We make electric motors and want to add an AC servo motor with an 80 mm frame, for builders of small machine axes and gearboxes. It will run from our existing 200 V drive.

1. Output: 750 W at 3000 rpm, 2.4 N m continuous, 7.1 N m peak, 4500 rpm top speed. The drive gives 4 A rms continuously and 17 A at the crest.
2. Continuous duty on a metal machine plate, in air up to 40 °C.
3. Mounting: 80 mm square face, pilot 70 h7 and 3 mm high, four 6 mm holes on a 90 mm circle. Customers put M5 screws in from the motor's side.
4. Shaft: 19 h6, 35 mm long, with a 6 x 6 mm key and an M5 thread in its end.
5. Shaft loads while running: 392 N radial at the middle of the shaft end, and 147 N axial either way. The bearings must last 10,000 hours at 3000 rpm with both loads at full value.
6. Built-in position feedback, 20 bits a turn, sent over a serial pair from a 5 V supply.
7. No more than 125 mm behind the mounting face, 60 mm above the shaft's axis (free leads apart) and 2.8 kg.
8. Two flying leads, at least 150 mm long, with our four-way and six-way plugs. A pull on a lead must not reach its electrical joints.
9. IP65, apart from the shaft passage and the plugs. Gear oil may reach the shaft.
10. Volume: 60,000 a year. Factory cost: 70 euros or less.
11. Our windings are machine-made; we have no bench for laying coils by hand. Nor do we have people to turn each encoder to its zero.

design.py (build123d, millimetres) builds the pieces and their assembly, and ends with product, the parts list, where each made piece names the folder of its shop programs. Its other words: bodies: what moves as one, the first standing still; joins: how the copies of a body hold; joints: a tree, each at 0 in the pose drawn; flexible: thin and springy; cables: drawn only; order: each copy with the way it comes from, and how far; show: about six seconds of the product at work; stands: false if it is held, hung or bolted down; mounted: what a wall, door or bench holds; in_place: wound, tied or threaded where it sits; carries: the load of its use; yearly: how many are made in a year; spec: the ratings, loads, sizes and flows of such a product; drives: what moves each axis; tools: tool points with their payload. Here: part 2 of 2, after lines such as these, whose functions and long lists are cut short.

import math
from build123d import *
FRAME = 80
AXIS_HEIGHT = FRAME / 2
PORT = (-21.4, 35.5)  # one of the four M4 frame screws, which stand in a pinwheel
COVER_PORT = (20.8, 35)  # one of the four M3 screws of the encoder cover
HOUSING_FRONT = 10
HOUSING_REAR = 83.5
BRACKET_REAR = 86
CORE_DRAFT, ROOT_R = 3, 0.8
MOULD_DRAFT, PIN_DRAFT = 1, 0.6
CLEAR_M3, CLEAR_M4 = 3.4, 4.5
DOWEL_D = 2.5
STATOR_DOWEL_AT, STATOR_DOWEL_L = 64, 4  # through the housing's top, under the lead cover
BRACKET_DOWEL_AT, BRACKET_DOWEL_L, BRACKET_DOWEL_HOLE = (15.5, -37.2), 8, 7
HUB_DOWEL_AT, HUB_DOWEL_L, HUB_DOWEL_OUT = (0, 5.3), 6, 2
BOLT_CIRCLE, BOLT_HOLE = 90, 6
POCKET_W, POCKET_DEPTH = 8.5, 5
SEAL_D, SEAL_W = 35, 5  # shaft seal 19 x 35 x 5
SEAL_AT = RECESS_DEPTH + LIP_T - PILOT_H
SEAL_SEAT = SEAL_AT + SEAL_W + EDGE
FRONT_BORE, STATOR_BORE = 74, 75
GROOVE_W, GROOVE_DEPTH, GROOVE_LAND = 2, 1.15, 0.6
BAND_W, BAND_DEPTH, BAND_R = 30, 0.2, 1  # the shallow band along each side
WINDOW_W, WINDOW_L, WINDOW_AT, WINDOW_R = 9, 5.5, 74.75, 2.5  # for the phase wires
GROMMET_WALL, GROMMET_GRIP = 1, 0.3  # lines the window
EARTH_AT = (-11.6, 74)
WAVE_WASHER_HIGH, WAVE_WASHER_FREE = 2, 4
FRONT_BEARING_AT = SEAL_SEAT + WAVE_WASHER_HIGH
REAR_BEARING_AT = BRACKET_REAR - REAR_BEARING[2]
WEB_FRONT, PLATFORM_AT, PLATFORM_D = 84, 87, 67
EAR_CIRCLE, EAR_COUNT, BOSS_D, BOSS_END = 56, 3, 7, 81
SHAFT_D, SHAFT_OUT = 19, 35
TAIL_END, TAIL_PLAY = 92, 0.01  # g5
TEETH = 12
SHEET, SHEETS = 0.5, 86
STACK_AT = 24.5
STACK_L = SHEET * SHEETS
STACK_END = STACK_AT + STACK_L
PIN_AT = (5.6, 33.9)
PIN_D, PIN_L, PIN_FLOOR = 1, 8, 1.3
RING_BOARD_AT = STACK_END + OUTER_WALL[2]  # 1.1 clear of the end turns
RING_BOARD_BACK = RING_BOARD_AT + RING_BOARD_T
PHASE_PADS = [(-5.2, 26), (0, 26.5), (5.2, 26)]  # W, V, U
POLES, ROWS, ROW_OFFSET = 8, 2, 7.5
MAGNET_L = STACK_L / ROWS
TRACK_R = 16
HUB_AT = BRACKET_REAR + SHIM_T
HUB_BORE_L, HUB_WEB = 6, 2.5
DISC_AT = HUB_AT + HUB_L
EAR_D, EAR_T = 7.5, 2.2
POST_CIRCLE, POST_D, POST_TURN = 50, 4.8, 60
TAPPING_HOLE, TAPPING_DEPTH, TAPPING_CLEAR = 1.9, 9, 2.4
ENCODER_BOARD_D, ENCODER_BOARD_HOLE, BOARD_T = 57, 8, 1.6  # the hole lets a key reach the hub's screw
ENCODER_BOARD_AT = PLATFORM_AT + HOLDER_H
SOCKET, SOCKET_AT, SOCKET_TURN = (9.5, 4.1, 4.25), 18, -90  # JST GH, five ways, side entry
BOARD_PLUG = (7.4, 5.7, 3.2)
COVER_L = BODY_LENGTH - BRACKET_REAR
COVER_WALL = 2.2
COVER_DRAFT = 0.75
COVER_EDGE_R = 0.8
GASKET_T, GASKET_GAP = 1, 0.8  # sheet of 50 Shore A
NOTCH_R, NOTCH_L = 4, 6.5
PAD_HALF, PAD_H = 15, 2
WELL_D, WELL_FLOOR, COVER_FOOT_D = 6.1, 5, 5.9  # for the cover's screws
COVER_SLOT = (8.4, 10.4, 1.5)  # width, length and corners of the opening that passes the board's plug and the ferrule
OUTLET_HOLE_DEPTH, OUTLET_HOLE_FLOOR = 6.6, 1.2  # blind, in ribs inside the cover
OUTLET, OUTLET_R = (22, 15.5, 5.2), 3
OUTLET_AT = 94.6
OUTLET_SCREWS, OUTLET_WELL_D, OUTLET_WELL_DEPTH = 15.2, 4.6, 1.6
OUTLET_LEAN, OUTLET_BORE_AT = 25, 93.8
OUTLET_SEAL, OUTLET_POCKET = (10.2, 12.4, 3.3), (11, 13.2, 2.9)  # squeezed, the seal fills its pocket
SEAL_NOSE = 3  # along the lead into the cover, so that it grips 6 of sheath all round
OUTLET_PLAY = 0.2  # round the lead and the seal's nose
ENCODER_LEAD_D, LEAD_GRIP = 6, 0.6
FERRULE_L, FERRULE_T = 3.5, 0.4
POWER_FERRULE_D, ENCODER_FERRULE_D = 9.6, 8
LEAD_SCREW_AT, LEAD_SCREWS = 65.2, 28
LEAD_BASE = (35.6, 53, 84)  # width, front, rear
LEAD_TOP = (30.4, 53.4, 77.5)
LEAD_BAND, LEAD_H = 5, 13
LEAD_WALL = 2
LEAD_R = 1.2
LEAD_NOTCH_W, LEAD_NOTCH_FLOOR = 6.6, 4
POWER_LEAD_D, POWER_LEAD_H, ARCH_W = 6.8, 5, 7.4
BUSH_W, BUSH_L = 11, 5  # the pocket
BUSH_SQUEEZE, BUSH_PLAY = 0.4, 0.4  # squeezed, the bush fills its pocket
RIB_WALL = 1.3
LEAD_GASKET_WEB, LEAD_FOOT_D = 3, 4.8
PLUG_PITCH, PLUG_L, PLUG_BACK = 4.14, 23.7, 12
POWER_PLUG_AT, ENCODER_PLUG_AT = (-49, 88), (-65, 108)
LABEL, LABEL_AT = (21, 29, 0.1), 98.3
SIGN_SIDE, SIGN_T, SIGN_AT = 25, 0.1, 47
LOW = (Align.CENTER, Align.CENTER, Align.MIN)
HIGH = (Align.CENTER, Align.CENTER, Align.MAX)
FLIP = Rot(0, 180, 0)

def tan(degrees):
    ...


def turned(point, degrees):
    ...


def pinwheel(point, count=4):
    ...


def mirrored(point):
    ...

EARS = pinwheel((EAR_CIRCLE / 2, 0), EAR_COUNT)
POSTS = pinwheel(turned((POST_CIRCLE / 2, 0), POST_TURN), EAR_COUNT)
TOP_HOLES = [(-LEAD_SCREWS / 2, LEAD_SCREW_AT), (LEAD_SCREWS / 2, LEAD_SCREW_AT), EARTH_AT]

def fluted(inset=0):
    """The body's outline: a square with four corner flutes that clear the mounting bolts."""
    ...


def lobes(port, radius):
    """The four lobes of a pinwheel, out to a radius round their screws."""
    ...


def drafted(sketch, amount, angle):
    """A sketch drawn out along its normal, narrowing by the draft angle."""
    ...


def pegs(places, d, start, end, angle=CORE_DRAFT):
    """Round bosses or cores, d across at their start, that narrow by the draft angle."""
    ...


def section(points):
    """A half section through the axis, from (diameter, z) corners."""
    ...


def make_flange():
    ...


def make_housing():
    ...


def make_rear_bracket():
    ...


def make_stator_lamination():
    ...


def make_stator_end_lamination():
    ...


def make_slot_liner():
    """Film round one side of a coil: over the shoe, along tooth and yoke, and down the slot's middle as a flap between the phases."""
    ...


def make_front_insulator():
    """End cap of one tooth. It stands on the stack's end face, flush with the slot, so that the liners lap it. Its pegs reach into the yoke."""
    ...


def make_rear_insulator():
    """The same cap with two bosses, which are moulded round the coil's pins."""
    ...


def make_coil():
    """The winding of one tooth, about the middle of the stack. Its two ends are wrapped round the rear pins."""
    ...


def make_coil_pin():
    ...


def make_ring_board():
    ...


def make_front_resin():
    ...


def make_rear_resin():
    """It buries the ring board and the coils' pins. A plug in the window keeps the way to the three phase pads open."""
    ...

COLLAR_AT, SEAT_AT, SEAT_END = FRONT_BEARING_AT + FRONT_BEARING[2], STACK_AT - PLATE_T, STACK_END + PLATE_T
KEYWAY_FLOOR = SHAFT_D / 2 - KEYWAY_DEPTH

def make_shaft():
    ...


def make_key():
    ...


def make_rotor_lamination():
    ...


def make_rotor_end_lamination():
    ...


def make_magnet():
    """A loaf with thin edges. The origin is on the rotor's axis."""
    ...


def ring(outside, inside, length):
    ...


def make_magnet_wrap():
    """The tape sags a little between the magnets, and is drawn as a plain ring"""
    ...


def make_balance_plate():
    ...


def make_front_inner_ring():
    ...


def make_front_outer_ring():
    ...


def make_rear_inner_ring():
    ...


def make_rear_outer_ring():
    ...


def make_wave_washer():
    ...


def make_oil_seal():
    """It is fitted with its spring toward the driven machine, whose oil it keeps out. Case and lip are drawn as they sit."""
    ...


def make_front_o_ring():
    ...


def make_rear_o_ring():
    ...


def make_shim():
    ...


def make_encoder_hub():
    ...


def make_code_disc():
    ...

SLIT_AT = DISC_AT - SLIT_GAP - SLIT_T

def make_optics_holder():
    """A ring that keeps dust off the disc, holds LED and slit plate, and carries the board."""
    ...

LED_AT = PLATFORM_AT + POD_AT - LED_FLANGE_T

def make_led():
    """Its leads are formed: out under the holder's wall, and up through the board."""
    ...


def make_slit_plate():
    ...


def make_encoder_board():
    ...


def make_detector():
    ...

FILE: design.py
PLUG_FLOOR, PLUG_IN = 0.5, 3.2


def make_board_socket():
    with BuildPart() as socket:
        Box(*SOCKET, align=LOW)
        with Locations((0, SOCKET[1] / 2 - PLUG_IN, PLUG_FLOOR)):
            Box(*BOARD_PLUG, align=(Align.CENTER, Align.MIN, Align.MIN), mode=Mode.SUBTRACT)
    return socket.part


def make_board_plug():
    with BuildPart() as plug:
        Box(*BOARD_PLUG, align=(Align.CENTER, Align.MIN, Align.MIN))
        with Locations((0, PLUG_IN + 0.3, BOARD_PLUG[2])):
            Box(BOARD_PLUG[0] / 2, BOARD_PLUG[1] - PLUG_IN - 0.3, 0.9, align=(Align.CENTER, Align.MIN, Align.MIN))  # the latch's thumb pad
    return plug.part


# ======================================================================== covers

PAD_TOP = FRAME / 2 + PAD_H
OUTLET_HOLES = [(-OUTLET_SCREWS / 2, 0), (OUTLET_SCREWS / 2, 0)]
COVER_TOP = Plane((0, PAD_TOP, -BRACKET_REAR), (-1, 0, 0), (0, 1, 0))


def cover_skin():
    """The encoder cover's outside as one solid, from its rim to its back."""
    with BuildPart() as skin:
        add(drafted(Pos(0, 0, GASKET_GAP) * fluted(), COVER_L - GASKET_GAP, COVER_DRAFT))
        fillet(skin.edges().group_by(Axis.Z)[-1], COVER_EDGE_R)
        with BuildSketch(Plane.XY.offset(GASKET_GAP), mode=Mode.PRIVATE) as pad:
            with Locations((0, PAD_TOP - 2 * PAD_H)):
                RectangleRounded(2 * PAD_HALF + 0.6, 4 * PAD_H, PAD_H / 2)
        add(drafted(pad.sketch, COVER_L - GASKET_GAP, COVER_DRAFT))
    return skin.part


def cover_room():
    depth = COVER_L - COVER_WALL
    with BuildPart() as room:
        add(drafted(fluted(COVER_WALL), depth, COVER_DRAFT))
        for port in (PORT, mirrored(PORT)):
            add(drafted(lobes(port, NOTCH_R + 1.6), depth, -COVER_DRAFT), mode=Mode.SUBTRACT)
        with BuildSketch(mode=Mode.PRIVATE) as ribs:
            with Locations(*[(x, PAD_TOP) for x, _ in OUTLET_HOLES]):
                RectangleRounded(POST_D, 2 * (OUTLET_HOLE_DEPTH + OUTLET_HOLE_FLOOR), POST_D / 3)
        add(drafted(ribs.sketch, depth, -COVER_DRAFT), mode=Mode.SUBTRACT)
        fillet(room.edges().group_by(Axis.Z)[-1], ROOT_R)
    return room.part


def cover_notches():
    """Room for the heads of the rear bracket's screws."""
    return drafted(lobes(PORT, NOTCH_R), NOTCH_L, MOULD_DRAFT)


def cover_openings(outward=0):
    """What the side core forms: the opening for the lead and the holes for the outlet's screws."""
    with BuildPart() as openings:
        with BuildSketch(COVER_TOP, mode=Mode.PRIVATE) as slot:
            with Locations((0, OUTLET_AT)):
                RectangleRounded(*COVER_SLOT)
        add(drafted(slot.sketch, -PAD_H - COVER_WALL - 1, MOULD_DRAFT))
        with BuildSketch(COVER_TOP):
            with Locations(*[(x, OUTLET_AT) for x, _ in OUTLET_HOLES]):
                Circle(TAPPING_HOLE / 2)
        extrude(amount=-OUTLET_HOLE_DEPTH)
        if outward:
            with BuildSketch(COVER_TOP):
                with Locations((0, OUTLET_AT)):
                    Rectangle(OUTLET[0], OUTLET[1] - 1)
            extrude(amount=outward)
    return openings.part


def make_encoder_cover():
    skin, room, notches, openings = cover_skin(), cover_room(), cover_notches(), cover_openings()
    with BuildPart() as cover:
        add(skin)
        with BuildSketch():
            with Locations(*pinwheel(COVER_PORT)):
                Circle(COVER_FOOT_D / 2)
        extrude(amount=GASKET_GAP)  # feet that limit the gasket's squeeze
        for cut in (room, notches, openings):
            add(cut, mode=Mode.SUBTRACT)
        for port, floor in ((COVER_PORT, WELL_FLOOR), (mirrored(COVER_PORT), NOTCH_L + COVER_WALL)):
            add(pegs(pinwheel(port), WELL_D, floor, COVER_L, -COVER_DRAFT), mode=Mode.SUBTRACT)  # screw wells and lightening holes
        with Locations(*pinwheel(COVER_PORT)):
            Cylinder(CLEAR_M3 / 2, WELL_FLOOR, align=LOW, mode=Mode.SUBTRACT)
    return cover.part


def make_cover_gasket():
    outline, screws, feet = fluted(), lobes(PORT, NOTCH_R), lobes(COVER_PORT, COVER_FOOT_D / 2 + 0.3)
    with BuildPart() as gasket:
        with BuildSketch():
            add(outline)
            Circle(PLATFORM_D / 2 + 0.2, mode=Mode.SUBTRACT)
            add(screws, mode=Mode.SUBTRACT)
            add(feet, mode=Mode.SUBTRACT)
        extrude(amount=GASKET_T)
    return gasket.part


OUTLET_BORE = Plane((0, OUTLET_BORE_AT - OUTLET_AT, 0), (1, 0, 0), (0, *turned((0, 1), OUTLET_LEAN)))


def outlet_bore(d):
    with BuildPart() as bore:
        with BuildSketch(OUTLET_BORE):
            Circle(d / 2)
        extrude(amount=2 * OUTLET[2], both=True)
    return bore.part


def make_lead_outlet():
    """A cap that is screwed down solid on the cover's pad, and squeezes the seal in its pocket."""
    bore = outlet_bore(ENCODER_LEAD_D + OUTLET_PLAY)
    with BuildPart() as outlet:
        with BuildSketch():
            RectangleRounded(*OUTLET[:2], OUTLET_R)
        extrude(amount=OUTLET[2], taper=CORE_DRAFT)
        fillet(outlet.edges().group_by(Axis.Z)[-1], 0.8)
        with Locations(*[(*p, OUTLET[2]) for p in OUTLET_HOLES]):
            CounterBoreHole(TAPPING_CLEAR / 2, OUTLET_WELL_D / 2, OUTLET_WELL_DEPTH)
        with BuildSketch():
            RectangleRounded(*OUTLET_POCKET[:2], 2)
        extrude(amount=OUTLET_POCKET[2], taper=MOULD_DRAFT, mode=Mode.SUBTRACT)
        add(bore, mode=Mode.SUBTRACT)
    return outlet.part


def make_outlet_seal():
    """It grips the encoder lead, and seals on the pad. Its nose fills the cover's opening, and ends square to the lead, on the ferrule."""
    bore = outlet_bore(ENCODER_LEAD_D - LEAD_GRIP)
    with BuildPart() as seal:
        with BuildSketch():
            RectangleRounded(COVER_SLOT[0] - OUTLET_PLAY, COVER_SLOT[1] - OUTLET_PLAY, COVER_SLOT[2])
        extrude(amount=-2 * SEAL_NOSE, taper=MOULD_DRAFT)
        split(bisect_by=OUTLET_BORE.offset(-SEAL_NOSE))
        with BuildSketch():
            RectangleRounded(*OUTLET_SEAL[:2], 2)
        extrude(amount=OUTLET_SEAL[2])
        add(bore, mode=Mode.SUBTRACT)
    return seal.part


def lead_plan(size, z, inset=0):
    """A level outline of the lead cover, about the line of its screws."""
    width, front, rear = size
    with BuildSketch(Plane.XY.offset(z)) as plan:
        with Locations((0, (front + rear) / 2 - LEAD_SCREW_AT)):
            RectangleRounded(width - 2 * inset, rear - front - 2 * inset, LEAD_R)
    return plan.sketch


def lead_body(inset, bottom):
    band = LEAD_BAND * tan(MOULD_DRAFT)
    with BuildPart() as body:
        loft([lead_plan(LEAD_BASE, bottom, inset), lead_plan(LEAD_BASE, LEAD_BAND - inset / 4, inset + band), lead_plan(LEAD_TOP, LEAD_H - inset, inset * 0.7)], ruled=True)
        fillet(body.edges().group_by(Axis.Z)[-1], 0.6)
    return body.part


def lead_notches(width):
    with BuildSketch() as slots:
        with GridLocations(LEAD_SCREWS + LEAD_NOTCH_W, 0, 2, 1):
            SlotCenterToCenter(LEAD_NOTCH_W, width)
    return slots.sketch


def lead_arch():
    """The opening for the power lead, in the front wall and in the rib behind the bush."""
    with BuildPart() as opening:
        with BuildSketch(Plane.XZ):
            with BuildLine():
                top = CenterArc((0, POWER_LEAD_H), ARCH_W / 2, CORE_DRAFT, 180 - 2 * CORE_DRAFT)
                foot = (top @ 0).X + (top @ 0).Y * tan(CORE_DRAFT)
                Polyline(top @ 1, (-foot, 0), (foot, 0), top @ 0)
            make_face()
        extrude(amount=LEAD_SCREW_AT - LEAD_BASE[1] + 1, dir=(0, -1, 0))
    return opening.part


BUSH_AT = LEAD_BASE[1] + LEAD_WALL - LEAD_SCREW_AT + 0.3
BUSH_TOP = LEAD_H - LEAD_WALL
RIB_BACK = BUSH_AT + BUSH_L + RIB_WALL


def make_lead_cover():
    skin, hollow, doorway = lead_body(0, GASKET_GAP), lead_body(LEAD_WALL, GASKET_GAP), lead_arch()
    with BuildPart() as room:
        add(hollow)
        add(drafted(Pos(0, 0, GASKET_GAP) * lead_notches(LEAD_NOTCH_W + 2 * RIB_WALL), LEAD_H, -MOULD_DRAFT), mode=Mode.SUBTRACT)
        with BuildSketch(Plane.XY.offset(GASKET_GAP), mode=Mode.PRIVATE) as box:
            with Locations((0, BUSH_AT + BUSH_L / 2 - 0.5)):
                Rectangle(BUSH_W + 2 * RIB_WALL, BUSH_L + 2 * RIB_WALL + 1)
        add(drafted(box.sketch, LEAD_H, -MOULD_DRAFT), mode=Mode.SUBTRACT)  # the box round the bush
    with BuildPart() as cover:
        add(skin)
        add(room.part, mode=Mode.SUBTRACT)
        with BuildSketch(Plane.XY.offset(GASKET_GAP)):
            with Locations((0, BUSH_AT + BUSH_L / 2)):
                Rectangle(BUSH_W, BUSH_L)
        extrude(amount=BUSH_TOP - GASKET_GAP, taper=MOULD_DRAFT, mode=Mode.SUBTRACT)
        add(doorway, mode=Mode.SUBTRACT)
        add(drafted(Pos(0, 0, LEAD_NOTCH_FLOOR) * lead_notches(LEAD_NOTCH_W - 0.3), LEAD_H, -MOULD_DRAFT), mode=Mode.SUBTRACT)
        with GridLocations(LEAD_SCREWS, 0, 2, 1):
            Cylinder(LEAD_FOOT_D / 2, GASKET_GAP, align=LOW)  # feet that limit the gasket's squeeze
            Cylinder(CLEAR_M3 / 2 - 0.1, LEAD_NOTCH_FLOOR, align=LOW, mode=Mode.SUBTRACT)
    return cover.part


def make_lead_gasket():
    width, front, rear = LEAD_BASE
    outline, bosses = lead_plan(LEAD_BASE, 0, -0.3), lead_notches(LEAD_NOTCH_W + 2 * RIB_WALL + 2)
    start, end = RIB_BACK, rear - LEAD_SCREW_AT - LEAD_GASKET_WEB
    with BuildSketch() as window:
        with Locations((0, (start + end) / 2)):
            RectangleRounded(width - 2 * LEAD_GASKET_WEB, end - start, 1)
        add(bosses, mode=Mode.SUBTRACT)
    with BuildPart() as gasket:
        with BuildSketch():
            add(outline)
            add(window.sketch, mode=Mode.SUBTRACT)
            with GridLocations(LEAD_SCREWS, 0, 2, 1):
                Circle(LEAD_FOOT_D / 2 + 0.1, mode=Mode.SUBTRACT)
        extrude(amount=GASKET_T)
    return gasket.part


def make_lead_bush():
    """It grips the power lead when the cover squeezes it. z runs along the lead."""
    with BuildPart() as bush:
        with BuildSketch():
            with Locations((0, GASKET_T - POWER_LEAD_H)):
                RectangleRounded(BUSH_W - BUSH_PLAY, BUSH_TOP + BUSH_SQUEEZE - GASKET_T, 0.5, align=(Align.CENTER, Align.MIN))
            Circle((POWER_LEAD_D - LEAD_GRIP) / 2, mode=Mode.SUBTRACT)
        extrude(amount=BUSH_L - BUSH_PLAY)
    return bush.part


def make_wire_grommet():
    """It keeps the phase wires off the window's edges. Its rim lies on the housing, at z = 0."""
    with BuildPart() as grommet:
        with BuildSketch():
            RectangleRounded(WINDOW_W + 2 * GROMMET_WALL, WINDOW_L + 2 * GROMMET_WALL, WINDOW_R + GROMMET_WALL)
        extrude(amount=GROMMET_WALL)
        with BuildSketch():
            RectangleRounded(WINDOW_W + GROMMET_GRIP, WINDOW_L + GROMMET_GRIP, WINDOW_R + GROMMET_GRIP / 2)
        extrude(amount=(STATOR_BORE - FRAME) / 2)
        with BuildSketch():
            RectangleRounded(WINDOW_W - 2 * GROMMET_WALL, WINDOW_L - 2 * GROMMET_WALL, WINDOW_R - GROMMET_WALL)
        extrude(amount=WINDOW_L, both=True, mode=Mode.SUBTRACT)
    return grommet.part


def make_label():
    with BuildPart() as label:
        with BuildSketch():
            RectangleRounded(*LABEL[:2], 0.5)
        extrude(amount=LABEL[2])
    return label.part


def make_hot_sign():
    high = SIGN_SIDE * tan(60) / 2
    with BuildPart() as sign:
        with BuildSketch() as triangle:
            Polygon((-SIGN_SIDE / 2, -high / 2), (SIGN_SIDE / 2, -high / 2), (0, high / 2), align=None)
            fillet(triangle.vertices(), 1)
        extrude(amount=SIGN_T)
    return sign.part


# ======================================================================== lug, ferrules, plugs, dowels and screws

LUG_T, LUG_TURN, LUG_REACH, LUG_BARREL = 0.75, 37, 9, 3.3
TOOTHED_WASHER, SPRING_WASHER = (6, 3.2, 0.4), (5.6, 3.6, 1)  # DIN 6797 A and DIN 7980 for M3


def make_earth_lug():
    with BuildPart() as lug:
        with BuildSketch():
            Circle(5.7 / 2)
            Rectangle(LUG_REACH / 2, 0.85 * LUG_BARREL, align=(Align.MIN, Align.CENTER))
            Circle(3.2 / 2, mode=Mode.SUBTRACT)
        extrude(amount=LUG_T)
        with BuildSketch(Plane.YZ.offset(LUG_REACH)):
            with Locations((0, LUG_BARREL / 2)):
                Circle(LUG_BARREL / 2)
                Circle(LUG_BARREL / 2 - LUG_T, mode=Mode.SUBTRACT)
        extrude(amount=-4.8)
    return lug.part


def make_toothed_washer():
    """Its teeth cut through the anodising. They are drawn flat"""
    outside, bore, thick = TOOTHED_WASHER
    with BuildPart() as washer:
        add(ring(outside, bore, thick))
        with PolarLocations(outside / 2, 6):
            Box((outside - bore) / 2, outside / 4, thick, align=LOW, mode=Mode.SUBTRACT)
    return washer.part


def make_spring_washer():
    with BuildPart() as washer:
        add(ring(*SPRING_WASHER))
        with Locations(Location((SPRING_WASHER[0] / 2, 0, SPRING_WASHER[2] / 2), (30, 0, 0))):
            Box(SPRING_WASHER[0] / 2, 0.2, 4 * SPRING_WASHER[2], mode=Mode.SUBTRACT)  # the slanting split
    return washer.part


def ferrule(lead, flange):
    """A flanged sleeve, as it is crimped into the sheath. The flange's face is at z = 0."""
    step = FERRULE_L / 7
    bore = [(lead, 0), (lead, 2 * step), (lead - LEAD_GRIP, 3 * step), (lead - LEAD_GRIP, 5 * step), (lead, 6 * step), (lead, FERRULE_L)]
    with BuildPart() as sleeve:
        revolve(section([*bore, *[(d + 2 * FERRULE_T, z) for d, z in bore[:0:-1]], (lead + 2 * FERRULE_T, FERRULE_T), (flange, FERRULE_T), (flange, 0)]), Axis.Z)
    return sleeve.part


def make_power_ferrule():
    return ferrule(POWER_LEAD_D, POWER_FERRULE_D)


def make_encoder_ferrule():
    return ferrule(ENCODER_LEAD_D, ENCODER_FERRULE_D)


def plug_size(columns):
    return columns * PLUG_PITCH + 1.5, 2 * PLUG_PITCH + 1.5


def plug(columns):
    """Two rows of keyed sleeves, and a latch. The wires enter at z = 0; their crimped contacts are left out"""
    width, high = plug_size(columns)
    with BuildPart() as housing:
        with BuildSketch():
            RectangleRounded(width, high, 0.6)
        extrude(amount=PLUG_BACK)
        with BuildSketch(Plane.XY.offset(PLUG_BACK)):
            with GridLocations(PLUG_PITCH, PLUG_PITCH, columns, 2):
                Circle(PLUG_PITCH / 2 - 0.25)
            with Locations(((columns - 1) * PLUG_PITCH / 2, PLUG_PITCH / 2)):
                Rectangle(PLUG_PITCH - 0.4, PLUG_PITCH - 0.4)  # the key
        extrude(amount=PLUG_L - PLUG_BACK)
        with GridLocations(PLUG_PITCH, PLUG_PITCH, columns, 2):
            Cylinder(1.3, PLUG_BACK / 3, align=LOW, mode=Mode.SUBTRACT)
            with Locations((0, 0, PLUG_L)):
                Cylinder(1.2, PLUG_BACK / 2, align=HIGH, mode=Mode.SUBTRACT)
        with BuildSketch(Plane.YZ):
            y = high / 2
            Polygon((y, 7), (y + 1.5, 7), (y + 1.5, 2), (y + 2.6, 2), (y + 2.6, 19), (y + 0.6, 17.5), (y + 0.6, 16.5), (y + 1.5, 16.5), (y + 1.5, 9.5), (y, 9.5), align=None)
        extrude(amount=PLUG_PITCH / 2, both=True)
    return housing.part


def make_power_plug():
    return plug(2)


def make_encoder_plug():
    return plug(3)


def dowel(length):
    with BuildPart() as pin:
        Cylinder(DOWEL_D / 2, length, align=LOW)
        chamfer(pin.edges().filter_by(GeomType.CIRCLE), DOWEL_D / 10)
    return pin.part


def make_stator_dowel():
    return dowel(STATOR_DOWEL_L)


def make_bracket_dowel():
    return dowel(BRACKET_DOWEL_L)


def make_hub_dowel():
    return dowel(HUB_DOWEL_L)


def cap_screw(d, length, head, key):
    """ISO 4762."""
    with BuildPart() as screw:
        Cylinder(head / 2, d, align=LOW)
        chamfer(screw.edges().sort_by(Axis.Z)[-1], d / 10)
        Cylinder(d / 2, length, align=HIGH)
        chamfer(screw.edges().sort_by(Axis.Z)[0], d / 8)
        with BuildSketch(Plane.XY.offset(d)):
            RegularPolygon(key / 2, 6, major_radius=False)
        extrude(amount=-0.55 * d, mode=Mode.SUBTRACT)
    return screw.part


def pan_screw(d, length, head, high, point=0):
    """Pan head with a cross recess; a tapping screw has a point."""
    with BuildPart() as screw:
        Cylinder(head / 2, high, align=LOW)
        fillet(screw.edges().sort_by(Axis.Z)[-1], high / 2)
        revolve(section([(0, 0), (d, 0), (d, -length + (point or d / 8)), (d / 5 if point else 0.75 * d, -length), (0, -length)]), Axis.Z)
        with BuildSketch(Plane.XY.offset(high)):
            Rectangle(head / 2, d / 5)
            Rectangle(d / 5, head / 2)
        extrude(amount=-0.55 * high, mode=Mode.SUBTRACT)
    return screw.part


def make_flange_screw():
    return cap_screw(4, 16, 7, 3)


def make_bracket_screw():
    return cap_screw(4, 12, 7, 3)


def make_hub_screw():
    return cap_screw(4, 10, 7, 3)


def make_cover_screw():
    return cap_screw(3, 16, 5.5, 2.5)


def make_lead_cover_screw():
    return pan_screw(3, 8, 5.6, 2.4)


def make_holder_screw():
    return pan_screw(3, 8, 5.6, 2.4)


def make_earth_screw():
    return pan_screw(3, 6, 5.6, 2.4)


def make_board_screw():
    return pan_screw(2.2, 9.5, 4.2, 1.8, 1.8)


def make_outlet_screw():
    return pan_screw(2.2, 9.5, 4.2, 1.8, 1.8)


# ======================================================================== assembly

MOTOR = Location(Plane((0, 0, AXIS_HEIGHT), (-1, 0, 0), (0, 1, 0)))
TOP = AXIS_HEIGHT + FRAME / 2
TOOTH_ANGLES = [360 / TEETH * k for k in range(TEETH)]
ROW_ANGLES = [ROW_OFFSET * (k - (ROWS - 1) / 2) for k in range(ROWS)]
STACK_MIDDLE = STACK_AT + STACK_L / 2
ENCODER_BOARD_BACK = ENCODER_BOARD_AT + BOARD_T
BOARD_PLUG_AT = SOCKET_AT + SOCKET[1] / 2 - PLUG_IN
PAD_FACE = Pos(0, BRACKET_REAR + GASKET_GAP, TOP + PAD_H) * Rot(-COVER_DRAFT, 0, 0) * Pos(0, OUTLET_AT - BRACKET_REAR - GASKET_GAP, 0)
LABEL_FACE = Pos(FRAME / 2, BRACKET_REAR + GASKET_GAP, AXIS_HEIGHT) * Rot(0, 0, COVER_DRAFT) * Location(Plane.YZ) * Pos(LABEL_AT - BRACKET_REAR - GASKET_GAP, 0, 0)
OUTLET_MOUTH = Plane(PAD_FACE * OUTLET_BORE.location)  # z runs out along the encoder lead
POWER_H = TOP + POWER_LEAD_H
POWER_FERRULE_AT = LEAD_SCREW_AT + RIB_BACK + (POWER_LEAD_H + POWER_FERRULE_D / 2 - GASKET_GAP) * tan(MOULD_DRAFT)
PACK = SHEETS // ROWS
LUG_AT = TOP + TOOTHED_WASHER[2]
LUG_PLACE = Pos(*EARTH_AT, LUG_AT) * Rot(0, 0, LUG_TURN)


def at(z, turn=0, point=(0, 0)):
    """A place on the motor: so far behind the mounting face, turned about the shaft."""
    return MOTOR * Rot(0, 0, turn) * Pos(*point, z)


def on_floor(place, columns):
    return Pos(*place, plug_size(columns)[1] / 2) * Location(Plane((0, 0, 0), (-1, 0, 0), (0, 1, 0)))


if __name__ == "__main__":
    stator_lamination, stator_end_lamination = make_stator_lamination(), make_stator_end_lamination()
    rotor_lamination, rotor_end_lamination = make_rotor_lamination(), make_rotor_end_lamination()
    slot_liner, front_insulator, rear_insulator = make_slot_liner(), make_front_insulator(), make_rear_insulator()
    coil, coil_pin, magnet, balance_plate = make_coil(), make_coil_pin(), make_magnet(), make_balance_plate()
    packs = [at(STACK_AT), at(STACK_END) * FLIP]
    flange_screw, bracket_screw, cover_screw, lead_cover_screw = make_flange_screw(), make_bracket_screw(), make_cover_screw(), make_lead_cover_screw()
    holder_screw, board_screw, outlet_screw = make_holder_screw(), make_board_screw(), make_outlet_screw()
    assembly = Compound(children=[
        at(HOUSING_FRONT) * make_housing(),  # Housing-1
        at(0) * make_flange(),  # Flange-1
        at(0) * make_rear_bracket(),  # Rear bracket-1
        at(BRACKET_REAR) * make_encoder_cover(),  # Encoder cover-1
        Pos(0, LEAD_SCREW_AT, TOP) * make_lead_cover(),  # Lead cover-1
        PAD_FACE * make_lead_outlet(),  # Lead outlet-1
        PAD_FACE * make_outlet_seal(),  # Outlet seal-1
        LABEL_FACE * make_label(),  # Label-1
        Pos(FRAME / 2 - BAND_DEPTH, SIGN_AT, AXIS_HEIGHT) * Location(Plane.YZ) * make_hot_sign(),  # Hot sign-1
        at(0) * make_shaft(),  # Shaft-1
        at(-SHAFT_OUT, 0, (0, KEYWAY_FLOOR)) * make_key(),  # Key-1
        *[at(POCKET_DEPTH, 0, p) * FLIP * flange_screw for p in pinwheel(PORT)],  # Flange screw
        *[at(BRACKET_REAR, 0, p) * bracket_screw for p in pinwheel(PORT)],  # Bracket screw
        *[at(BRACKET_REAR + WELL_FLOOR, 0, p) * cover_screw for p in pinwheel(COVER_PORT)],  # Cover screw
        *[Pos(*p, TOP + LEAD_NOTCH_FLOOR) * lead_cover_screw for p in TOP_HOLES[:2]],  # Lead cover screw
        *[PAD_FACE * Pos(*p, OUTLET[2] - OUTLET_WELL_DEPTH) * outlet_screw for p in OUTLET_HOLES],  # Outlet screw
        at(STATOR_DOWEL_AT, 0, (0, FRAME / 2)) * Rot(90, 0, 0) * make_stator_dowel(),  # Stator dowel-1
        at(BRACKET_REAR - BRACKET_DOWEL_L, 0, BRACKET_DOWEL_AT) * make_bracket_dowel(),  # Bracket dowel-1
        at(TAIL_END + HUB_DOWEL_OUT - HUB_DOWEL_L, 0, HUB_DOWEL_AT) * make_hub_dowel(),  # Hub dowel-1
        at(SEAL_AT + SEAL_W) * FLIP * make_oil_seal(),  # Oil seal-1
        at(SEAL_SEAT) * make_wave_washer(),  # Wave washer-1
        at(FRONT_BEARING_AT) * make_front_inner_ring(),  # Front inner ring-1
        at(FRONT_BEARING_AT) * make_front_outer_ring(),  # Front outer ring-1
        at(REAR_BEARING_AT) * make_rear_inner_ring(),  # Rear inner ring-1
        at(REAR_BEARING_AT) * make_rear_outer_ring(),  # Rear outer ring-1
        at(HOUSING_FRONT + GROOVE_LAND + GROOVE_W / 2) * make_front_o_ring(),  # Front O-ring-1
        at(HOUSING_REAR - GROOVE_LAND - GROOVE_W / 2) * make_rear_o_ring(),  # Rear O-ring-1
        at(BRACKET_REAR) * make_cover_gasket(),  # Cover gasket-1
        Pos(0, LEAD_SCREW_AT, TOP) * make_lead_gasket(),  # Lead gasket-1
        at(LEAD_SCREW_AT + BUSH_AT + BUSH_PLAY / 2, 0, (0, FRAME / 2 + POWER_LEAD_H)) * make_lead_bush(),  # Lead bush-1

        at(POWER_FERRULE_AT, 0, (0, FRAME / 2 + POWER_LEAD_H)) * make_power_ferrule(),  # Power ferrule-1
        OUTLET_MOUTH.offset(-SEAL_NOSE).location * FLIP * make_encoder_ferrule(),  # Encoder ferrule-1
        Pos(0, WINDOW_AT, TOP) * make_wire_grommet(),  # Wire grommet-1
        Pos(*EARTH_AT, TOP) * make_toothed_washer(),  # Toothed washer-1
        LUG_PLACE * make_earth_lug(),  # Earth lug-1
        LUG_PLACE * Pos(0, 0, LUG_T) * make_spring_washer(),  # Spring washer-1
        LUG_PLACE * Pos(0, 0, LUG_T + SPRING_WASHER[2]) * make_earth_screw(),  # Earth screw-1
        on_floor(POWER_PLUG_AT, 2) * make_power_plug(),  # Power plug-1
        on_floor(ENCODER_PLUG_AT, 3) * make_encoder_plug(),  # Encoder plug-1
        at(BRACKET_REAR) * make_shim(),  # Shim-1
        at(HUB_AT) * make_encoder_hub(),  # Encoder hub-1
        at(HUB_AT + HUB_BORE_L + HUB_WEB) * make_hub_screw(),  # Hub screw-1
        at(DISC_AT) * make_code_disc(),  # Code disc-1
        at(PLATFORM_AT) * make_optics_holder(),  # Optics holder-1
        *[at(PLATFORM_AT + EAR_T, 0, p) * holder_screw for p in EARS],  # Holder screw
        at(LED_AT, 0, (0, -TRACK_R)) * make_led(),  # LED-1
        at(SLIT_AT, 0, (0, -TRACK_R)) * make_slit_plate(),  # Slit plate-1
        at(ENCODER_BOARD_AT) * make_encoder_board(),  # Encoder board-1
        at(ENCODER_BOARD_AT, 0, (0, -TRACK_R)) * make_detector(),  # Detector-1
        at(ENCODER_BOARD_BACK, SOCKET_TURN, (0, SOCKET_AT)) * make_board_socket(),  # Board socket-1
        at(ENCODER_BOARD_BACK + PLUG_FLOOR, SOCKET_TURN, (0, BOARD_PLUG_AT)) * make_board_plug(),  # Board plug-1
        *[at(ENCODER_BOARD_BACK, 0, p) * board_screw for p in POSTS],  # Board screw
        at(RING_BOARD_AT) * make_ring_board(),  # Ring board-1
        *[at(STACK_MIDDLE, a) * coil for a in TOOTH_ANGLES],  # Coil
        *[at(STACK_AT, a) * FLIP * front_insulator for a in TOOTH_ANGLES],  # Front insulator
        *[at(STACK_END, a) * rear_insulator for a in TOOTH_ANGLES],  # Rear insulator
        at(STACK_AT) * FLIP * make_front_resin(),  # Front resin-1
        at(STACK_END) * make_rear_resin(),  # Rear resin-1
        *[at(STACK_MIDDLE, a) * side * slot_liner for a in TOOTH_ANGLES for side in (Location(), FLIP)],  # Slot liner
        *[at(STACK_END + PIN_FLOOR, a, p) * coil_pin for a in TOOTH_ANGLES for p in (PIN_AT, mirrored(PIN_AT))],  # Coil pin
        *[at(z) * balance_plate for z in (SEAT_AT, STACK_END)],  # Balance plate
        *[at(STACK_AT + MAGNET_L * row, a + 360 / POLES * k) * magnet for row, a in enumerate(ROW_ANGLES) for k in range(POLES)],  # Magnet
        at(STACK_AT) * make_magnet_wrap(),  # Magnet wrap-1
        *[pack * Pos(0, 0, SHEET * k) * rotor_lamination for pack in packs for k in range(PACK - 1)],  # Rotor lamination
        *[pack * Pos(0, 0, MAGNET_L - SHEET) * rotor_end_lamination for pack in packs],  # Rotor end lamination
        *[at(STACK_AT + SHEET * k, a) * stator_lamination for a in TOOTH_ANGLES for k in range(SHEETS - 1)],  # Stator lamination
        *[at(STACK_END - SHEET, a) * stator_end_lamination for a in TOOTH_ANGLES],  # Stator end lamination
    ])


def copies(name, count):
    return [f"{name}-{k + 1}" for k in range(count)]


def spot(x, y, z):
    """A point of the motor, in the product's frame."""
    return (-x, z, y + AXIS_HEIGHT)


def cable(d, finish, points, start, end):
    """A cable in a smooth curve through points, with its directions at both ends."""
    chords = [Vector(b) - Vector(a) for a, b in zip(points, points[1:])]
    ways = [tuple((a / a.length ** 2 + b / b.length ** 2).normalized()) for a, b in zip(chords, chords[1:])]
    return {"d": d, "finish": finish, "through": [["frame", list(p), list(w)] for p, w in zip(points, [start, *ways, end])]}


def wire(d, finish, corners):
    """A core in straight runs, with bends of a good three diameters' radius."""
    path = Wire(FilletPolyline(*corners, radius=3.1 * d).edges()).order_edges()
    places = [(path[0], 0), *[(edge, 1) for edge in path]]
    return {"d": d, "finish": finish, "through": [["frame", list(edge @ t), list(edge % t)] for edge, t in places]}


def put(names, way, travel):
    return {"put": [names] if isinstance(names, str) else names, "from": way, "travel": travel}


FRONT, REAR, UP, DOWN, LEFT, RIGHT = (0, -1, 0), (0, 1, 0), (0, 0, 1), (0, 0, -1), (-1, 0, 0), (1, 0, 0)
CORE_WIRE, SIGNAL_WIRE = 1.8, 0.9  # 0.75 and 0.14 mm2
SHEATH_OUT = FERRULE_L + 0.7  # from a ferrule's flange to the end of its sheath
POWER_STRIPPED = POWER_FERRULE_AT + SHEATH_OUT
FAN = 12  # the cores' free length behind a plug
POWER_END = (POWER_PLUG_AT[0], POWER_PLUG_AT[1] - FAN, plug_size(2)[1] / 2)
ENCODER_END = (ENCODER_PLUG_AT[0], ENCODER_PLUG_AT[1] - FAN, plug_size(3)[1] / 2)
OUTLET_WAY = OUTLET_MOUTH.z_dir
ENCODER_STRIPPED = OUTLET_MOUTH.origin - OUTLET_WAY * (SEAL_NOSE + SHEATH_OUT)
POWER_WAY = [(0, POWER_STRIPPED, POWER_H), (0, LEAD_BASE[1], POWER_H), (-4, 37.5, 88.5), (-7.5, 31.5, 89), (-26.5, 19.5, 83.5), (-36, 19, 76), (-44.5, 21, 64.5),
             (-48, 24, 48), (-49, 33, 28), (-49, 52, 10), POWER_END]
ENCODER_WAY = [tuple(ENCODER_STRIPPED), tuple(OUTLET_MOUTH.origin + OUTLET_WAY * SEAL_NOSE), (-1, 87, 92.5), (-7.5, 69.5, 100), (-15, 55, 98), (-22.5, 48, 90.5), (-32, 46.5, 81),
               (-48, 52, 62.5), (-58, 54, 38), (-64, 70, 13), ENCODER_END]
PHASE_SLANT = 22  # of the phase wires in the window
SIGNAL_LOOP = (31, 12, 107.8)  # the encoder's wires lie in a loop behind the board, so that they can be plugged in with the cover held off


def plug_way(place, columns, k):
    """Where contact k takes its wire."""
    return (place[0] + (k % columns - (columns - 1) / 2) * PLUG_PITCH, place[1] + PLUG_BACK / 3, plug_size(columns)[1] / 2 + (k // columns - 0.5) * PLUG_PITCH)


def tail(d, finish, end, place, columns, k):
    """A core between the end of its lead's sheath and its contact."""
    contact = plug_way(place, columns, k)
    start = Vector(end) + (Vector(contact[0], end[1], contact[2]) - Vector(end)) * 0.4
    return cable(d, finish, [tuple(start), (contact[0], place[1], contact[2]), contact], REAR, REAR)


def phase(finish, pad):
    """A phase wire from the power lead, slanting down through the grommet and the board's notch to its pad."""
    lane, high, z = pad[0] / PHASE_PADS[-1][0] * CORE_WIRE, FRAME / 2 + POWER_LEAD_H + 0.8, RING_BOARD_BACK + CORE_WIRE / 2
    middle = (FRAME + STATOR_BORE) / 4 + GROMMET_WALL / 2
    return wire(CORE_WIRE, finish, [spot(lane, high, POWER_STRIPPED), spot(lane, high, WINDOW_AT - (high - middle) * tan(PHASE_SLANT)),
                                    spot(lane, middle - (z - WINDOW_AT) / tan(PHASE_SLANT), z), spot(*pad, z)])


def signal(finish, k):
    """An encoder wire from the lead, round the loop, to contact k + 1 of the plug on the board. Contact 1 is the lowest."""
    lane, (x, y, z), plug_z = (2 - k) * 1.25, SIGNAL_LOOP, ENCODER_BOARD_BACK + PLUG_FLOOR + BOARD_PLUG[2] / 2
    start = ENCODER_STRIPPED - Vector((2 - k) * SIGNAL_WIRE, 0, 0)
    return wire(SIGNAL_WIRE, finish, [start, start - OUTLET_WAY * 3, spot(lane, ENCODER_BOARD_D / 2 + 0.5, z), spot(lane, y + lane, z), spot(x + lane, y + lane, z),
                                      spot(x + lane, -lane, plug_z), spot(BOARD_PLUG_AT + BOARD_PLUG[1], -lane, plug_z)])


PHASE_COLOURS = ["red plastic", "white plastic", "black plastic"]
SIGNAL_COLOURS = ["white plastic", "black plastic", "#6fb7e8 plastic", "#6a3d9a plastic", "grey plastic"]  # 5 V, 0 V, PS, PS inverted, shield: contacts 1 to 5 of both plugs
EARTH_COLOUR = "#7fb51f plastic"
LUG_WAY = Vector(*turned((1, 0), LUG_TURN), 0)
LUG_MOUTH = Vector(*EARTH_AT, LUG_AT + LUG_BARREL / 2) + LUG_WAY * LUG_REACH
# the earth core loops round the window: it has more slack than the phases, and is the last to part
EARTH_WAY = [(1.2, POWER_STRIPPED, POWER_H - 1.4), (6.9, 76.2, TOP + 2.2), LUG_MOUTH + LUG_WAY * 4.6, LUG_MOUTH - LUG_WAY * 4]


def stacks(name, count, sheets):
    """The copies in each stack, with the sheet that ends it."""
    plain = copies(f"{name} lamination", count * (sheets - 1))
    return [[*plain[(sheets - 1) * k:(sheets - 1) * (k + 1)], end] for k, end in enumerate(copies(f"{name} end lamination", count))]


STACKS, PACKS, MAGNETS = stacks("Stator", TEETH, SHEETS), stacks("Rotor", ROWS, PACK), copies("Magnet", POLES * ROWS)
ROTOR_SHEETS = [sheet for pack in PACKS for sheet in pack]
RESINS = ["Front resin-1", "Rear resin-1"]


def pair(name, tooth):
    return [f"{name}-{2 * tooth + 1}", f"{name}-{2 * tooth + 2}"]


def segment_joins(t):
    stack, coil, front, rear = STACKS[t], f"Coil-{t + 1}", f"Front insulator-{t + 1}", f"Rear insulator-{t + 1}"
    # the dimples lock the stack until the ring is closed; then one laser seam in each vee joins sheet to sheet and segment to segment
    return [*[[a, b, "weld"] for a, b in zip(stack, stack[1:])], *[[stack[k], STACKS[t - 1][k], "weld"] for k in (0, SHEETS // 2, -1)],
            # the ring is shrunk into the housing, and the resin bonds all that it wets
            *[[resin, wetted, "glue"] for resin, end, cap in zip(RESINS, (stack[0], stack[-1]), (front, rear)) for wetted in (end, cap, coil)],
            *[[liner, RESINS[0], "glue"] for liner in pair("Slot liner", t)],
            *[[pin, other, how] for pin in pair("Coil pin", t) for other, how in ((rear, "overmould"), (coil, "solder"), ("Ring board-1", "solder"))]]


def segment_steps(t):
    cap, (x, y) = f"rear cap {t + 1}", turned((1, 0), TOOTH_ANGLES[t])
    return [{"group": cap, "steps": [{"put": pair("Coil pin", t)}, put(f"Rear insulator-{t + 1}", FRONT, 8)]},  # it is moulded round the pins, not pushed on
            {"group": f"segment {t + 1}", "steps": [
                *[put(sheet, REAR, 2) for sheet in STACKS[t]],  # in the die
                put(f"Front insulator-{t + 1}", FRONT, 8), put(f"@{cap}", REAR, 8),
                *[put(liner, (-side * x, 0, side * y), 8) for liner, side in zip(pair("Slot liner", t), (1, -1))],  # their flaps are held open during winding
                {"put": [f"Coil-{t + 1}"], "in_place": "wound"}]}]


product = {
    "name": "AC servo motor, 80 mm frame, 750 W",
    "yearly": 60000,
    "pieces": {
        "Housing": {"folder": "housing", "material": "aluminium 6063-T6", "finish": "anodised aluminium"},
        "Flange": {"folder": "flange", "material": "aluminium A380", "finish": "aluminium"},
        "Rear bracket": {"folder": "rear_bracket", "material": "aluminium A380", "finish": "aluminium"},
        "Encoder cover": {"folder": "encoder_cover", "material": "PBT-GF30 V0", "finish": "#2b2928 plastic"},
        "Lead cover": {"folder": "lead_cover", "material": "PBT-GF30 V0", "finish": "#2b2928 plastic"},
        "Lead outlet": {"folder": "lead_outlet", "material": "PBT-GF30 V0", "finish": "#2b2928 plastic"},
        "Outlet seal": {"folder": "outlet_seal", "material": "rubber NBR", "finish": "black rubber"},
        "Wire grommet": {"folder": "wire_grommet", "material": "silicone", "finish": "black rubber"},
        "Lead bush": {"folder": "lead_bush", "material": "silicone", "finish": "light grey rubber"},
        "Lead gasket": {"folder": "lead_gasket", "material": "silicone", "finish": "light grey rubber"},
        "Cover gasket": {"folder": "cover_gasket", "material": "rubber NBR", "finish": "black rubber"},
        "Label": {"folder": "label", "material": "PET", "finish": "white plastic"},
        "Shaft": {"folder": "shaft", "material": "steel C45", "finish": "bright steel"},
        "Stator lamination": {"folder": "stator_lamination", "material": "electrical steel M400-50A", "finish": "steel"},
        "Stator end lamination": {"folder": "stator_end_lamination", "material": "electrical steel M400-50A", "finish": "steel"},
        "Rotor lamination": {"folder": "rotor_lamination", "material": "electrical steel M400-50A", "finish": "steel"},
        "Rotor end lamination": {"folder": "rotor_end_lamination", "material": "electrical steel M400-50A", "finish": "steel"},
        "Front insulator": {"folder": "front_insulator", "material": "PBT-GF30 V0", "finish": "#e8e2cf plastic"},
        "Rear insulator": {"folder": "rear_insulator", "material": "PBT-GF30 V0", "finish": "#e8e2cf plastic"},
        "Slot liner": {"folder": "slot_liner", "material": "PET", "finish": "white plastic", "flexible": True},
        "Ring board": {"folder": "ring_board", "material": "FR4", "finish": "green"},
        "Balance plate": {"folder": "balance_plate", "material": "brass C260", "finish": "brass"},
        "Encoder hub": {"folder": "encoder_hub", "material": "aluminium 6061-T6", "finish": "aluminium"},
        "Optics holder": {"folder": "optics_holder", "material": "PPS-GF40", "finish": "black plastic"},
        "Encoder board": {"folder": "encoder_board", "material": "FR4", "finish": "green"},
        "Coil": {"bought": "enamelled copper wire 0.75, class 180, 4.9 m: 40 turns, 0.19 ohm", "material": "copper", "finish": "copper", "grams": 19.7},
        "Coil pin": {"bought": "terminal pin 1.0 x 8 with an anchor groove, tinned brass", "material": "brass", "finish": "tin", "grams": 0.05},
        "Front resin": {"bought": "epoxy potting resin, mineral filled, class F, 1 W/mK", "material": "epoxy", "finish": "black plastic", "grams": 19},
        "Rear resin": {"bought": "epoxy potting resin, mineral filled, class F, 1 W/mK", "material": "epoxy", "finish": "black plastic", "grams": 30},
        "Magnet": {"bought": "sintered NdFeB magnet N45SH, loaf 21.5 x 14.6 x 3.5, nickel plated", "material": "NdFeB", "finish": "nickel", "grams": 7},
        "Magnet wrap": {"bought": "glass banding tape 0.1 with epoxy, two layers", "material": "glass-epoxy", "finish": "#d8cf9f plastic", "grams": 2.2},
        "Key": {"bought": "square-ended parallel key DIN6885 B 6 x 6 x 22, steel C45", "material": "steel C45", "finish": "bright steel", "grams": 6.2},
        "Front inner ring": {"bought": "BEARING 6004"},
        "Front outer ring": {"bought": "BEARING 6004"},
        "Rear inner ring": {"bought": "BEARING 6002", "material": "bearing steel, clearance C3"},
        "Rear outer ring": {"bought": "BEARING 6002", "material": "bearing steel, clearance C3"},
        "Wave washer": {"bought": f"wave spring washer for bearing 6004, 41.6 x 35 x 0.5, free height {WAVE_WASHER_FREE}, 75 N", "material": "spring steel", "finish": "bright steel", "grams": 1.558, "flexible": True},
        "Oil seal": {"bought": "rotary shaft seal 19 x 35 x 5, type A, fkm", "material": "rubber FKM", "finish": "black rubber", "grams": 7},
        "Front O-ring": {"bought": "ORING 71x1.5"},
        "Rear O-ring": {"bought": "ORING 72x1.5"},
        "Shim": {"bought": "shim ring 15 x 21 x 0.5, steel, DIN 988", "material": "steel strip, cold rolled", "finish": "steel", "grams": 0.666},
        "Code disc": {"bought": "glass code disc 38 x 11 x 1, chrome, 2048 lines with index and commutation tracks", "material": "glass", "finish": "clear", "grams": 2.6},
        "Slit plate": {"bought": "glass slit plate 4.4 x 4.4 x 1, chrome, for 2048 lines", "material": "glass", "finish": "clear", "grams": 0.05},
        "LED": {"bought": "infrared point-source LED 3 mm, 850 nm, 20 mA, emitter 0.08, collimated within 1 degree, with formed leads", "material": "epoxy, tinned leads", "finish": "#9aa6c4 plastic", "grams": 0.15},
        "Detector": {"bought": "photodiode array with differential amplifiers, 3.3 V, opto QFN 5 x 5", "material": "silicon in epoxy", "finish": "black plastic", "grams": 0.07},
        "Board socket": {"bought": "socket JST GH, 5 ways, side entry, 1 A", "material": "nylon", "finish": "#efe9d8 plastic", "grams": 0.2},
        "Board plug": {"bought": "plug JST GH, 5 ways, keyed, 1 A", "material": "nylon", "finish": "white plastic", "grams": 0.15},
        "Power plug": {"bought": "plug Mini-Universal Mate-N-Lok, 4 ways, keyed, 600 V 9 A", "material": "nylon", "finish": "white plastic", "grams": 2.6},
        "Encoder plug": {"bought": "plug Mini-Universal Mate-N-Lok, 6 ways, keyed", "material": "nylon", "finish": "white plastic", "grams": 3.4},
        "Earth lug": {"bought": "bare crimp ring terminal M3, 0.5-1.5 mm2", "material": "copper, tinned", "finish": "tin", "grams": 0.42},
        "Power ferrule": {"bought": "flanged crimp ferrule for 6.8 cable, 9.6 x 3.5", "material": "brass", "finish": "tin", "grams": 0.35},
        "Encoder ferrule": {"bought": "flanged crimp ferrule for 6 cable, 8 x 3.5", "material": "brass", "finish": "tin", "grams": 0.28},
        "Stator dowel": {"bought": "ISO2338 2.5x4"},
        "Bracket dowel": {"bought": "ISO2338 2.5x8"},
        "Hub dowel": {"bought": "ISO2338 2.5x6"},
        "Toothed washer": {"bought": "toothed lock washer M3, DIN 6797 A, 3.2 x 6 x 0.4", "material": "spring steel", "finish": "zinc steel", "grams": 0.045},
        "Spring washer": {"bought": "spring lock washer M3, DIN 7980, square section, 3.1 x 5.6 x 1", "material": "spring steel", "finish": "zinc steel", "grams": 0.102},
        "Flange screw": {"bought": "ISO4762 M4x16", "finish": "blackened steel"},
        "Bracket screw": {"bought": "ISO4762 M4x12", "finish": "blackened steel"},
        "Hub screw": {"bought": "ISO4762 M4x10", "finish": "blackened steel"},
        "Cover screw": {"bought": "ISO4762 M3x16", "finish": "blackened steel"},
        "Lead cover screw": {"bought": "ISO7045 M3x8", "finish": "blackened steel"},
        "Holder screw": {"bought": "ISO7045 M3x8", "finish": "zinc steel"},
        "Earth screw": {"bought": "ISO7045 M3x6", "finish": "zinc steel"},
        "Board screw": {"bought": "TAPPING 2.2x9.5", "finish": "zinc steel"},
        "Outlet screw": {"bought": "TAPPING 2.2x9.5", "finish": "zinc steel"},
        "Hot sign": {"bought": "hot-surface warning label ISO 7010-W017, triangle 25, self-adhesive polyester for 130 C", "material": "PET", "finish": "#f5c400 plastic", "grams": 0.04},
    },
    "bodies": {
        "frame": ["Housing-1"],
        "rotor": ["Shaft-1", "Key-1", "Front inner ring-1", "Rear inner ring-1", "Shim-1", "Hub dowel-1", "Encoder hub-1", "Hub screw-1", "Code disc-1", "Magnet wrap-1",
                  *copies("Balance plate", 2), *MAGNETS, *ROTOR_SHEETS],
    },
    "joins": [
        ["Key-1", "Shaft-1", "press"],  # tight between the keyway's two flanks only
        ["Front inner ring-1", "Shaft-1", "press"],
        ["Rear inner ring-1", "Shaft-1", "press"],
        ["Rear outer ring-1", "Rear bracket-1", "glue"],  # the fixed bearing, 0.2 MPa on its bond under a full pull; the front outer ring slides, under the wave washer
        ["Oil seal-1", "Flange-1", "press"],
        ["Wire grommet-1", "Housing-1", "press"],
        ["Stator dowel-1", "Housing-1", "press"],
        ["Bracket dowel-1", "Rear bracket-1", "press"],
        ["Hub dowel-1", "Shaft-1", "press"],
        *[[resin, "Housing-1", "glue"] for resin in RESINS],
        # medium-strength thread locker, which also seals the two through holes under the lead cover's screws
        ["Hub screw-1", "Shaft-1", "glue"],
        *[[screw, "Housing-1", "glue"] for name, count in (("Flange screw", 4), ("Bracket screw", 4), ("Cover screw", 4), ("Lead cover screw", 2)) for screw in copies(name, count)],
        *[[screw, "Rear bracket-1", "glue"] for screw in copies("Holder screw", EAR_COUNT)],
        ["Code disc-1", "Encoder hub-1", "glue"],
        ["Slit plate-1", "Optics holder-1", "glue"],
        ["LED-1", "Optics holder-1", "glue"],
        ["LED-1", "Encoder board-1", "solder"],
        ["Detector-1", "Encoder board-1", "solder"],
        ["Board socket-1", "Encoder board-1", "solder"],
        ["Board plug-1", "Board socket-1", "press"],  # held by its contacts and its own latch
        ["Label-1", "Encoder cover-1", "glue"],
        ["Hot sign-1", "Housing-1", "glue"],
        *[[magnet, "Magnet wrap-1", "glue"] for magnet in MAGNETS],
        # each magnet is bonded to all sheets of its row
        *[[magnet, PACKS[k // POLES][PACK // 2], "glue"] for k, magnet in enumerate(MAGNETS)],
        *[[sheet, "Shaft-1", "press"] for sheet in copies("Balance plate", 2) + ROTOR_SHEETS],  # on the knurl, against the collar; the sheets go on as two locked stacks
        *[join for t in range(TEETH) for join in segment_joins(t)],
    ],
    "joints": [{"name": "shaft", "type": "hinge", "on": "frame", "moves": "rotor", "at": [0, 0, AXIS_HEIGHT], "axis": FRONT}],
    # 2.47 N m at 4 A and 7.2 N m at 12 A with hot magnets, 182 V at 4500 rpm with cold ones; 0.76 ohm a phase.
    # At the rating it loses 75 W, 50 of them in the copper: on its plate in a room of 40 C the frame reaches 100 C and the potted winding 115 C.
    "drives": [{"joint": "shaft", "by": ["Coil-1", "Magnet-1"], "rated": 2.4, "peak": 7.1, "speed": 4500 * 6, "brake": False}],
    "tools": [{"on": "Shaft-1", "at": [0, -SHAFT_OUT / 2, AXIS_HEIGHT], "payload_kg": 40}],
    # Supply rails, all from the servo drive in its cabinet, which also has the fuses, the overcurrent and overload trips, safe torque off and the dynamic brake:
    #   three phases, 200 V, 4.0 A rms rated and 17 A peak: power plug, power lead (4 x 0.75 mm2, ETFE cores for 150 C in a sheath for 105 C), ring board J1 to J3, four coils a phase in star
    #   protective earth: power plug, green-yellow core, lug and screw of its own on the housing; the frame screws bond flange and bracket
    #   5 V, 0.15 A: encoder plug, encoder lead (two pairs and a shield, for 105 C), board plug, encoder board J1; it feeds the LED and the 3.3 V regulator
    #   3.3 V, 0.08 A: regulator on the encoder board; it feeds detector, controller, temperature sensor and RS-485 transceiver
    #   position and temperature go back on the encoder lead's serial pair; this version has no brake and no fan
    "cables": [
        cable(POWER_LEAD_D, "black rubber", POWER_WAY, FRONT, REAR),
        cable(ENCODER_LEAD_D, "black rubber", ENCODER_WAY, tuple(OUTLET_WAY), REAR),
        *[phase(finish, pad) for finish, pad in zip(PHASE_COLOURS, PHASE_PADS[::-1])],
        wire(CORE_WIRE, EARTH_COLOUR, EARTH_WAY),
        *[signal(finish, k) for k, finish in enumerate(SIGNAL_COLOURS)],
        *[tail(CORE_WIRE, finish, POWER_END, POWER_PLUG_AT, 2, k) for k, finish in enumerate([*PHASE_COLOURS, EARTH_COLOUR])],
        *[tail(SIGNAL_WIRE, finish, ENCODER_END, ENCODER_PLUG_AT, 3, k) for k, finish in enumerate(SIGNAL_COLOURS)],
    ],
    "order": [
        *[group for t in range(TEETH) for group in segment_steps(t)],
        # the ring is closed to size in a collet, and welded there
        {"group": "stator", "steps": [*[put(f"@segment {t + 1}", REAR, 60) for t in range(TEETH)], put("Ring board-1", REAR, 10)]},
        *[{"group": f"pack {k + 1}", "steps": [put(sheet, way, 2) for sheet in PACKS[k]]} for k, way in enumerate((REAR, FRONT))],  # in the die
        {"group": "rotor", "steps": [
            {"put": ["Shaft-1"]}, put("Hub dowel-1", REAR, 8), put("Balance plate-1", REAR, 75), put("@pack 1", REAR, 75), put(MAGNETS[:POLES], REAR, 25),
            put("@pack 2", REAR, 50), put(MAGNETS[POLES:], REAR, 25), put("Balance plate-2", REAR, 30), {"put": ["Magnet wrap-1"], "in_place": "wound"},
            put(["Front inner ring-1", "Front outer ring-1"], FRONT, 60), put(["Rear inner ring-1", "Rear outer ring-1"], REAR, 20)]},  # balanced first; the bearings go on warm
        {"group": "rotor in its bracket", "steps": [{"put": ["Rear bracket-1"]}, put("Bracket dowel-1", REAR, 12), put("Rear O-ring-1", FRONT, 10), put("@rotor", FRONT, 22)]},
        {"group": "flange", "steps": [{"put": ["Flange-1"]}, put("Oil seal-1", REAR, 25), put("Wave washer-1", REAR, 20), put("Front O-ring-1", REAR, 15)]},
        {"group": "optics", "steps": [{"put": ["Optics holder-1"]}, put("LED-1", FRONT, 20)]},
        {"group": "board", "steps": [{"put": ["Encoder board-1"]}, put("Detector-1", FRONT, 5), put("Board socket-1", REAR, 5)]},
        # bush, seal and outlet are threaded onto their leads before the ferrules are crimped on
        {"group": "lead cover", "steps": [{"put": ["Lead cover-1"]}, put("Lead bush-1", DOWN, 15), put("Power ferrule-1", DOWN, 15)]},
        {"group": "encoder cover", "steps": [{"put": ["Encoder cover-1"]}, put("Encoder ferrule-1", UP, 12), put("Outlet seal-1", UP, 12), put("Lead outlet-1", UP, 12), put(copies("Outlet screw", 2), UP, 15)]},
        {"put": ["Housing-1"]}, put("Stator dowel-1", UP, 8),
        put("@stator", REAR, 70),  # the housing is at 170 C
        {"put": RESINS, "in_place": "poured"},  # one pour under vacuum, round a mandrel in the bore
        put("Wire grommet-1", UP, 8),  # the phase wires are led through it, soldered and sealed while the back is open
        put("@rotor in its bracket", REAR, 125),
        put(copies("Bracket screw", 4), REAR, 20),
        put("Toothed washer-1", UP, 10), put("Earth lug-1", UP, 10), put("Spring washer-1", UP, 10), put("Earth screw-1", UP, 10),
        put("Lead gasket-1", UP, 10), put("@lead cover", UP, 15), put(copies("Lead cover screw", 2), UP, 20),
        put("@flange", FRONT, 60),  # a thin sleeve over the keyway guards the seal's lip
        put(copies("Flange screw", 4), FRONT, 25),
        put("Shim-1", REAR, 20), put("Encoder hub-1", REAR, 20), put("Hub screw-1", REAR, 20),  # tightened once, and the collar's gap checked with a feeler
        put("@optics", REAR, 20), put(copies("Holder screw", EAR_COUNT), REAR, 25),
        put("Slit plate-1", REAR, 10),  # set to the shaft's axis under a microscope, then cured
        put("Code disc-1", REAR, 10),  # pushed until its track runs true within 0.003 on the turning shaft, then cured
        put("@board", REAR, 10), put(copies("Board screw", EAR_COUNT), REAR, 12),
        put("Cover gasket-1", REAR, 25), put("Board plug-1", LEFT, 10), put("@encoder cover", REAR, 30), put(copies("Cover screw", 4), REAR, 40),
        put("Key-1", UP, 10), put("Label-1", RIGHT, 5), put("Hot sign-1", RIGHT, 5),
        put(["Power plug-1", "Encoder plug-1"], LEFT, 30),  # they come crimped on their leads
        # last, the motor is spun on the test stand, and the angle from the index to the rotor's poles is stored in the encoder
    ],
    "show": [
        {"move": {"shaft": 90}, "seconds": 0.8}, {"move": {"shaft": 180}, "seconds": 0.8}, {"move": {"shaft": -180}, "seconds": 1.4},
        {"move": {"shaft": 1080}, "seconds": 3, "steady": True}],
    "carries": [{"on": ["Shaft-1"], "newtons": 392}],
    "stands": False,
    "mounted": ["Flange-1"],
    "spec": {
        "grams": 2500,
        "volts": 200, "watts": 750, "ip": 65,  # watts at the shaft; IP65 leaves out the shaft passage and the plugs
        "mates": [["Flange-1", f"PCD {BOLT_CIRCLE}"], ["Shaft-1", "M5"]],
        "loads": [{"joint": "shaft", "newton_metres": 7.1},
                  {"on": "Shaft-1", "newtons": 392, "way": DOWN, "at": [0, -SHAFT_OUT / 2, AXIS_HEIGHT]},
                  *[{"on": "Shaft-1", "newtons": 147, "way": way, "at": [0, -SHAFT_OUT, AXIS_HEIGHT]} for way in (REAR, FRONT)]],
    },
}
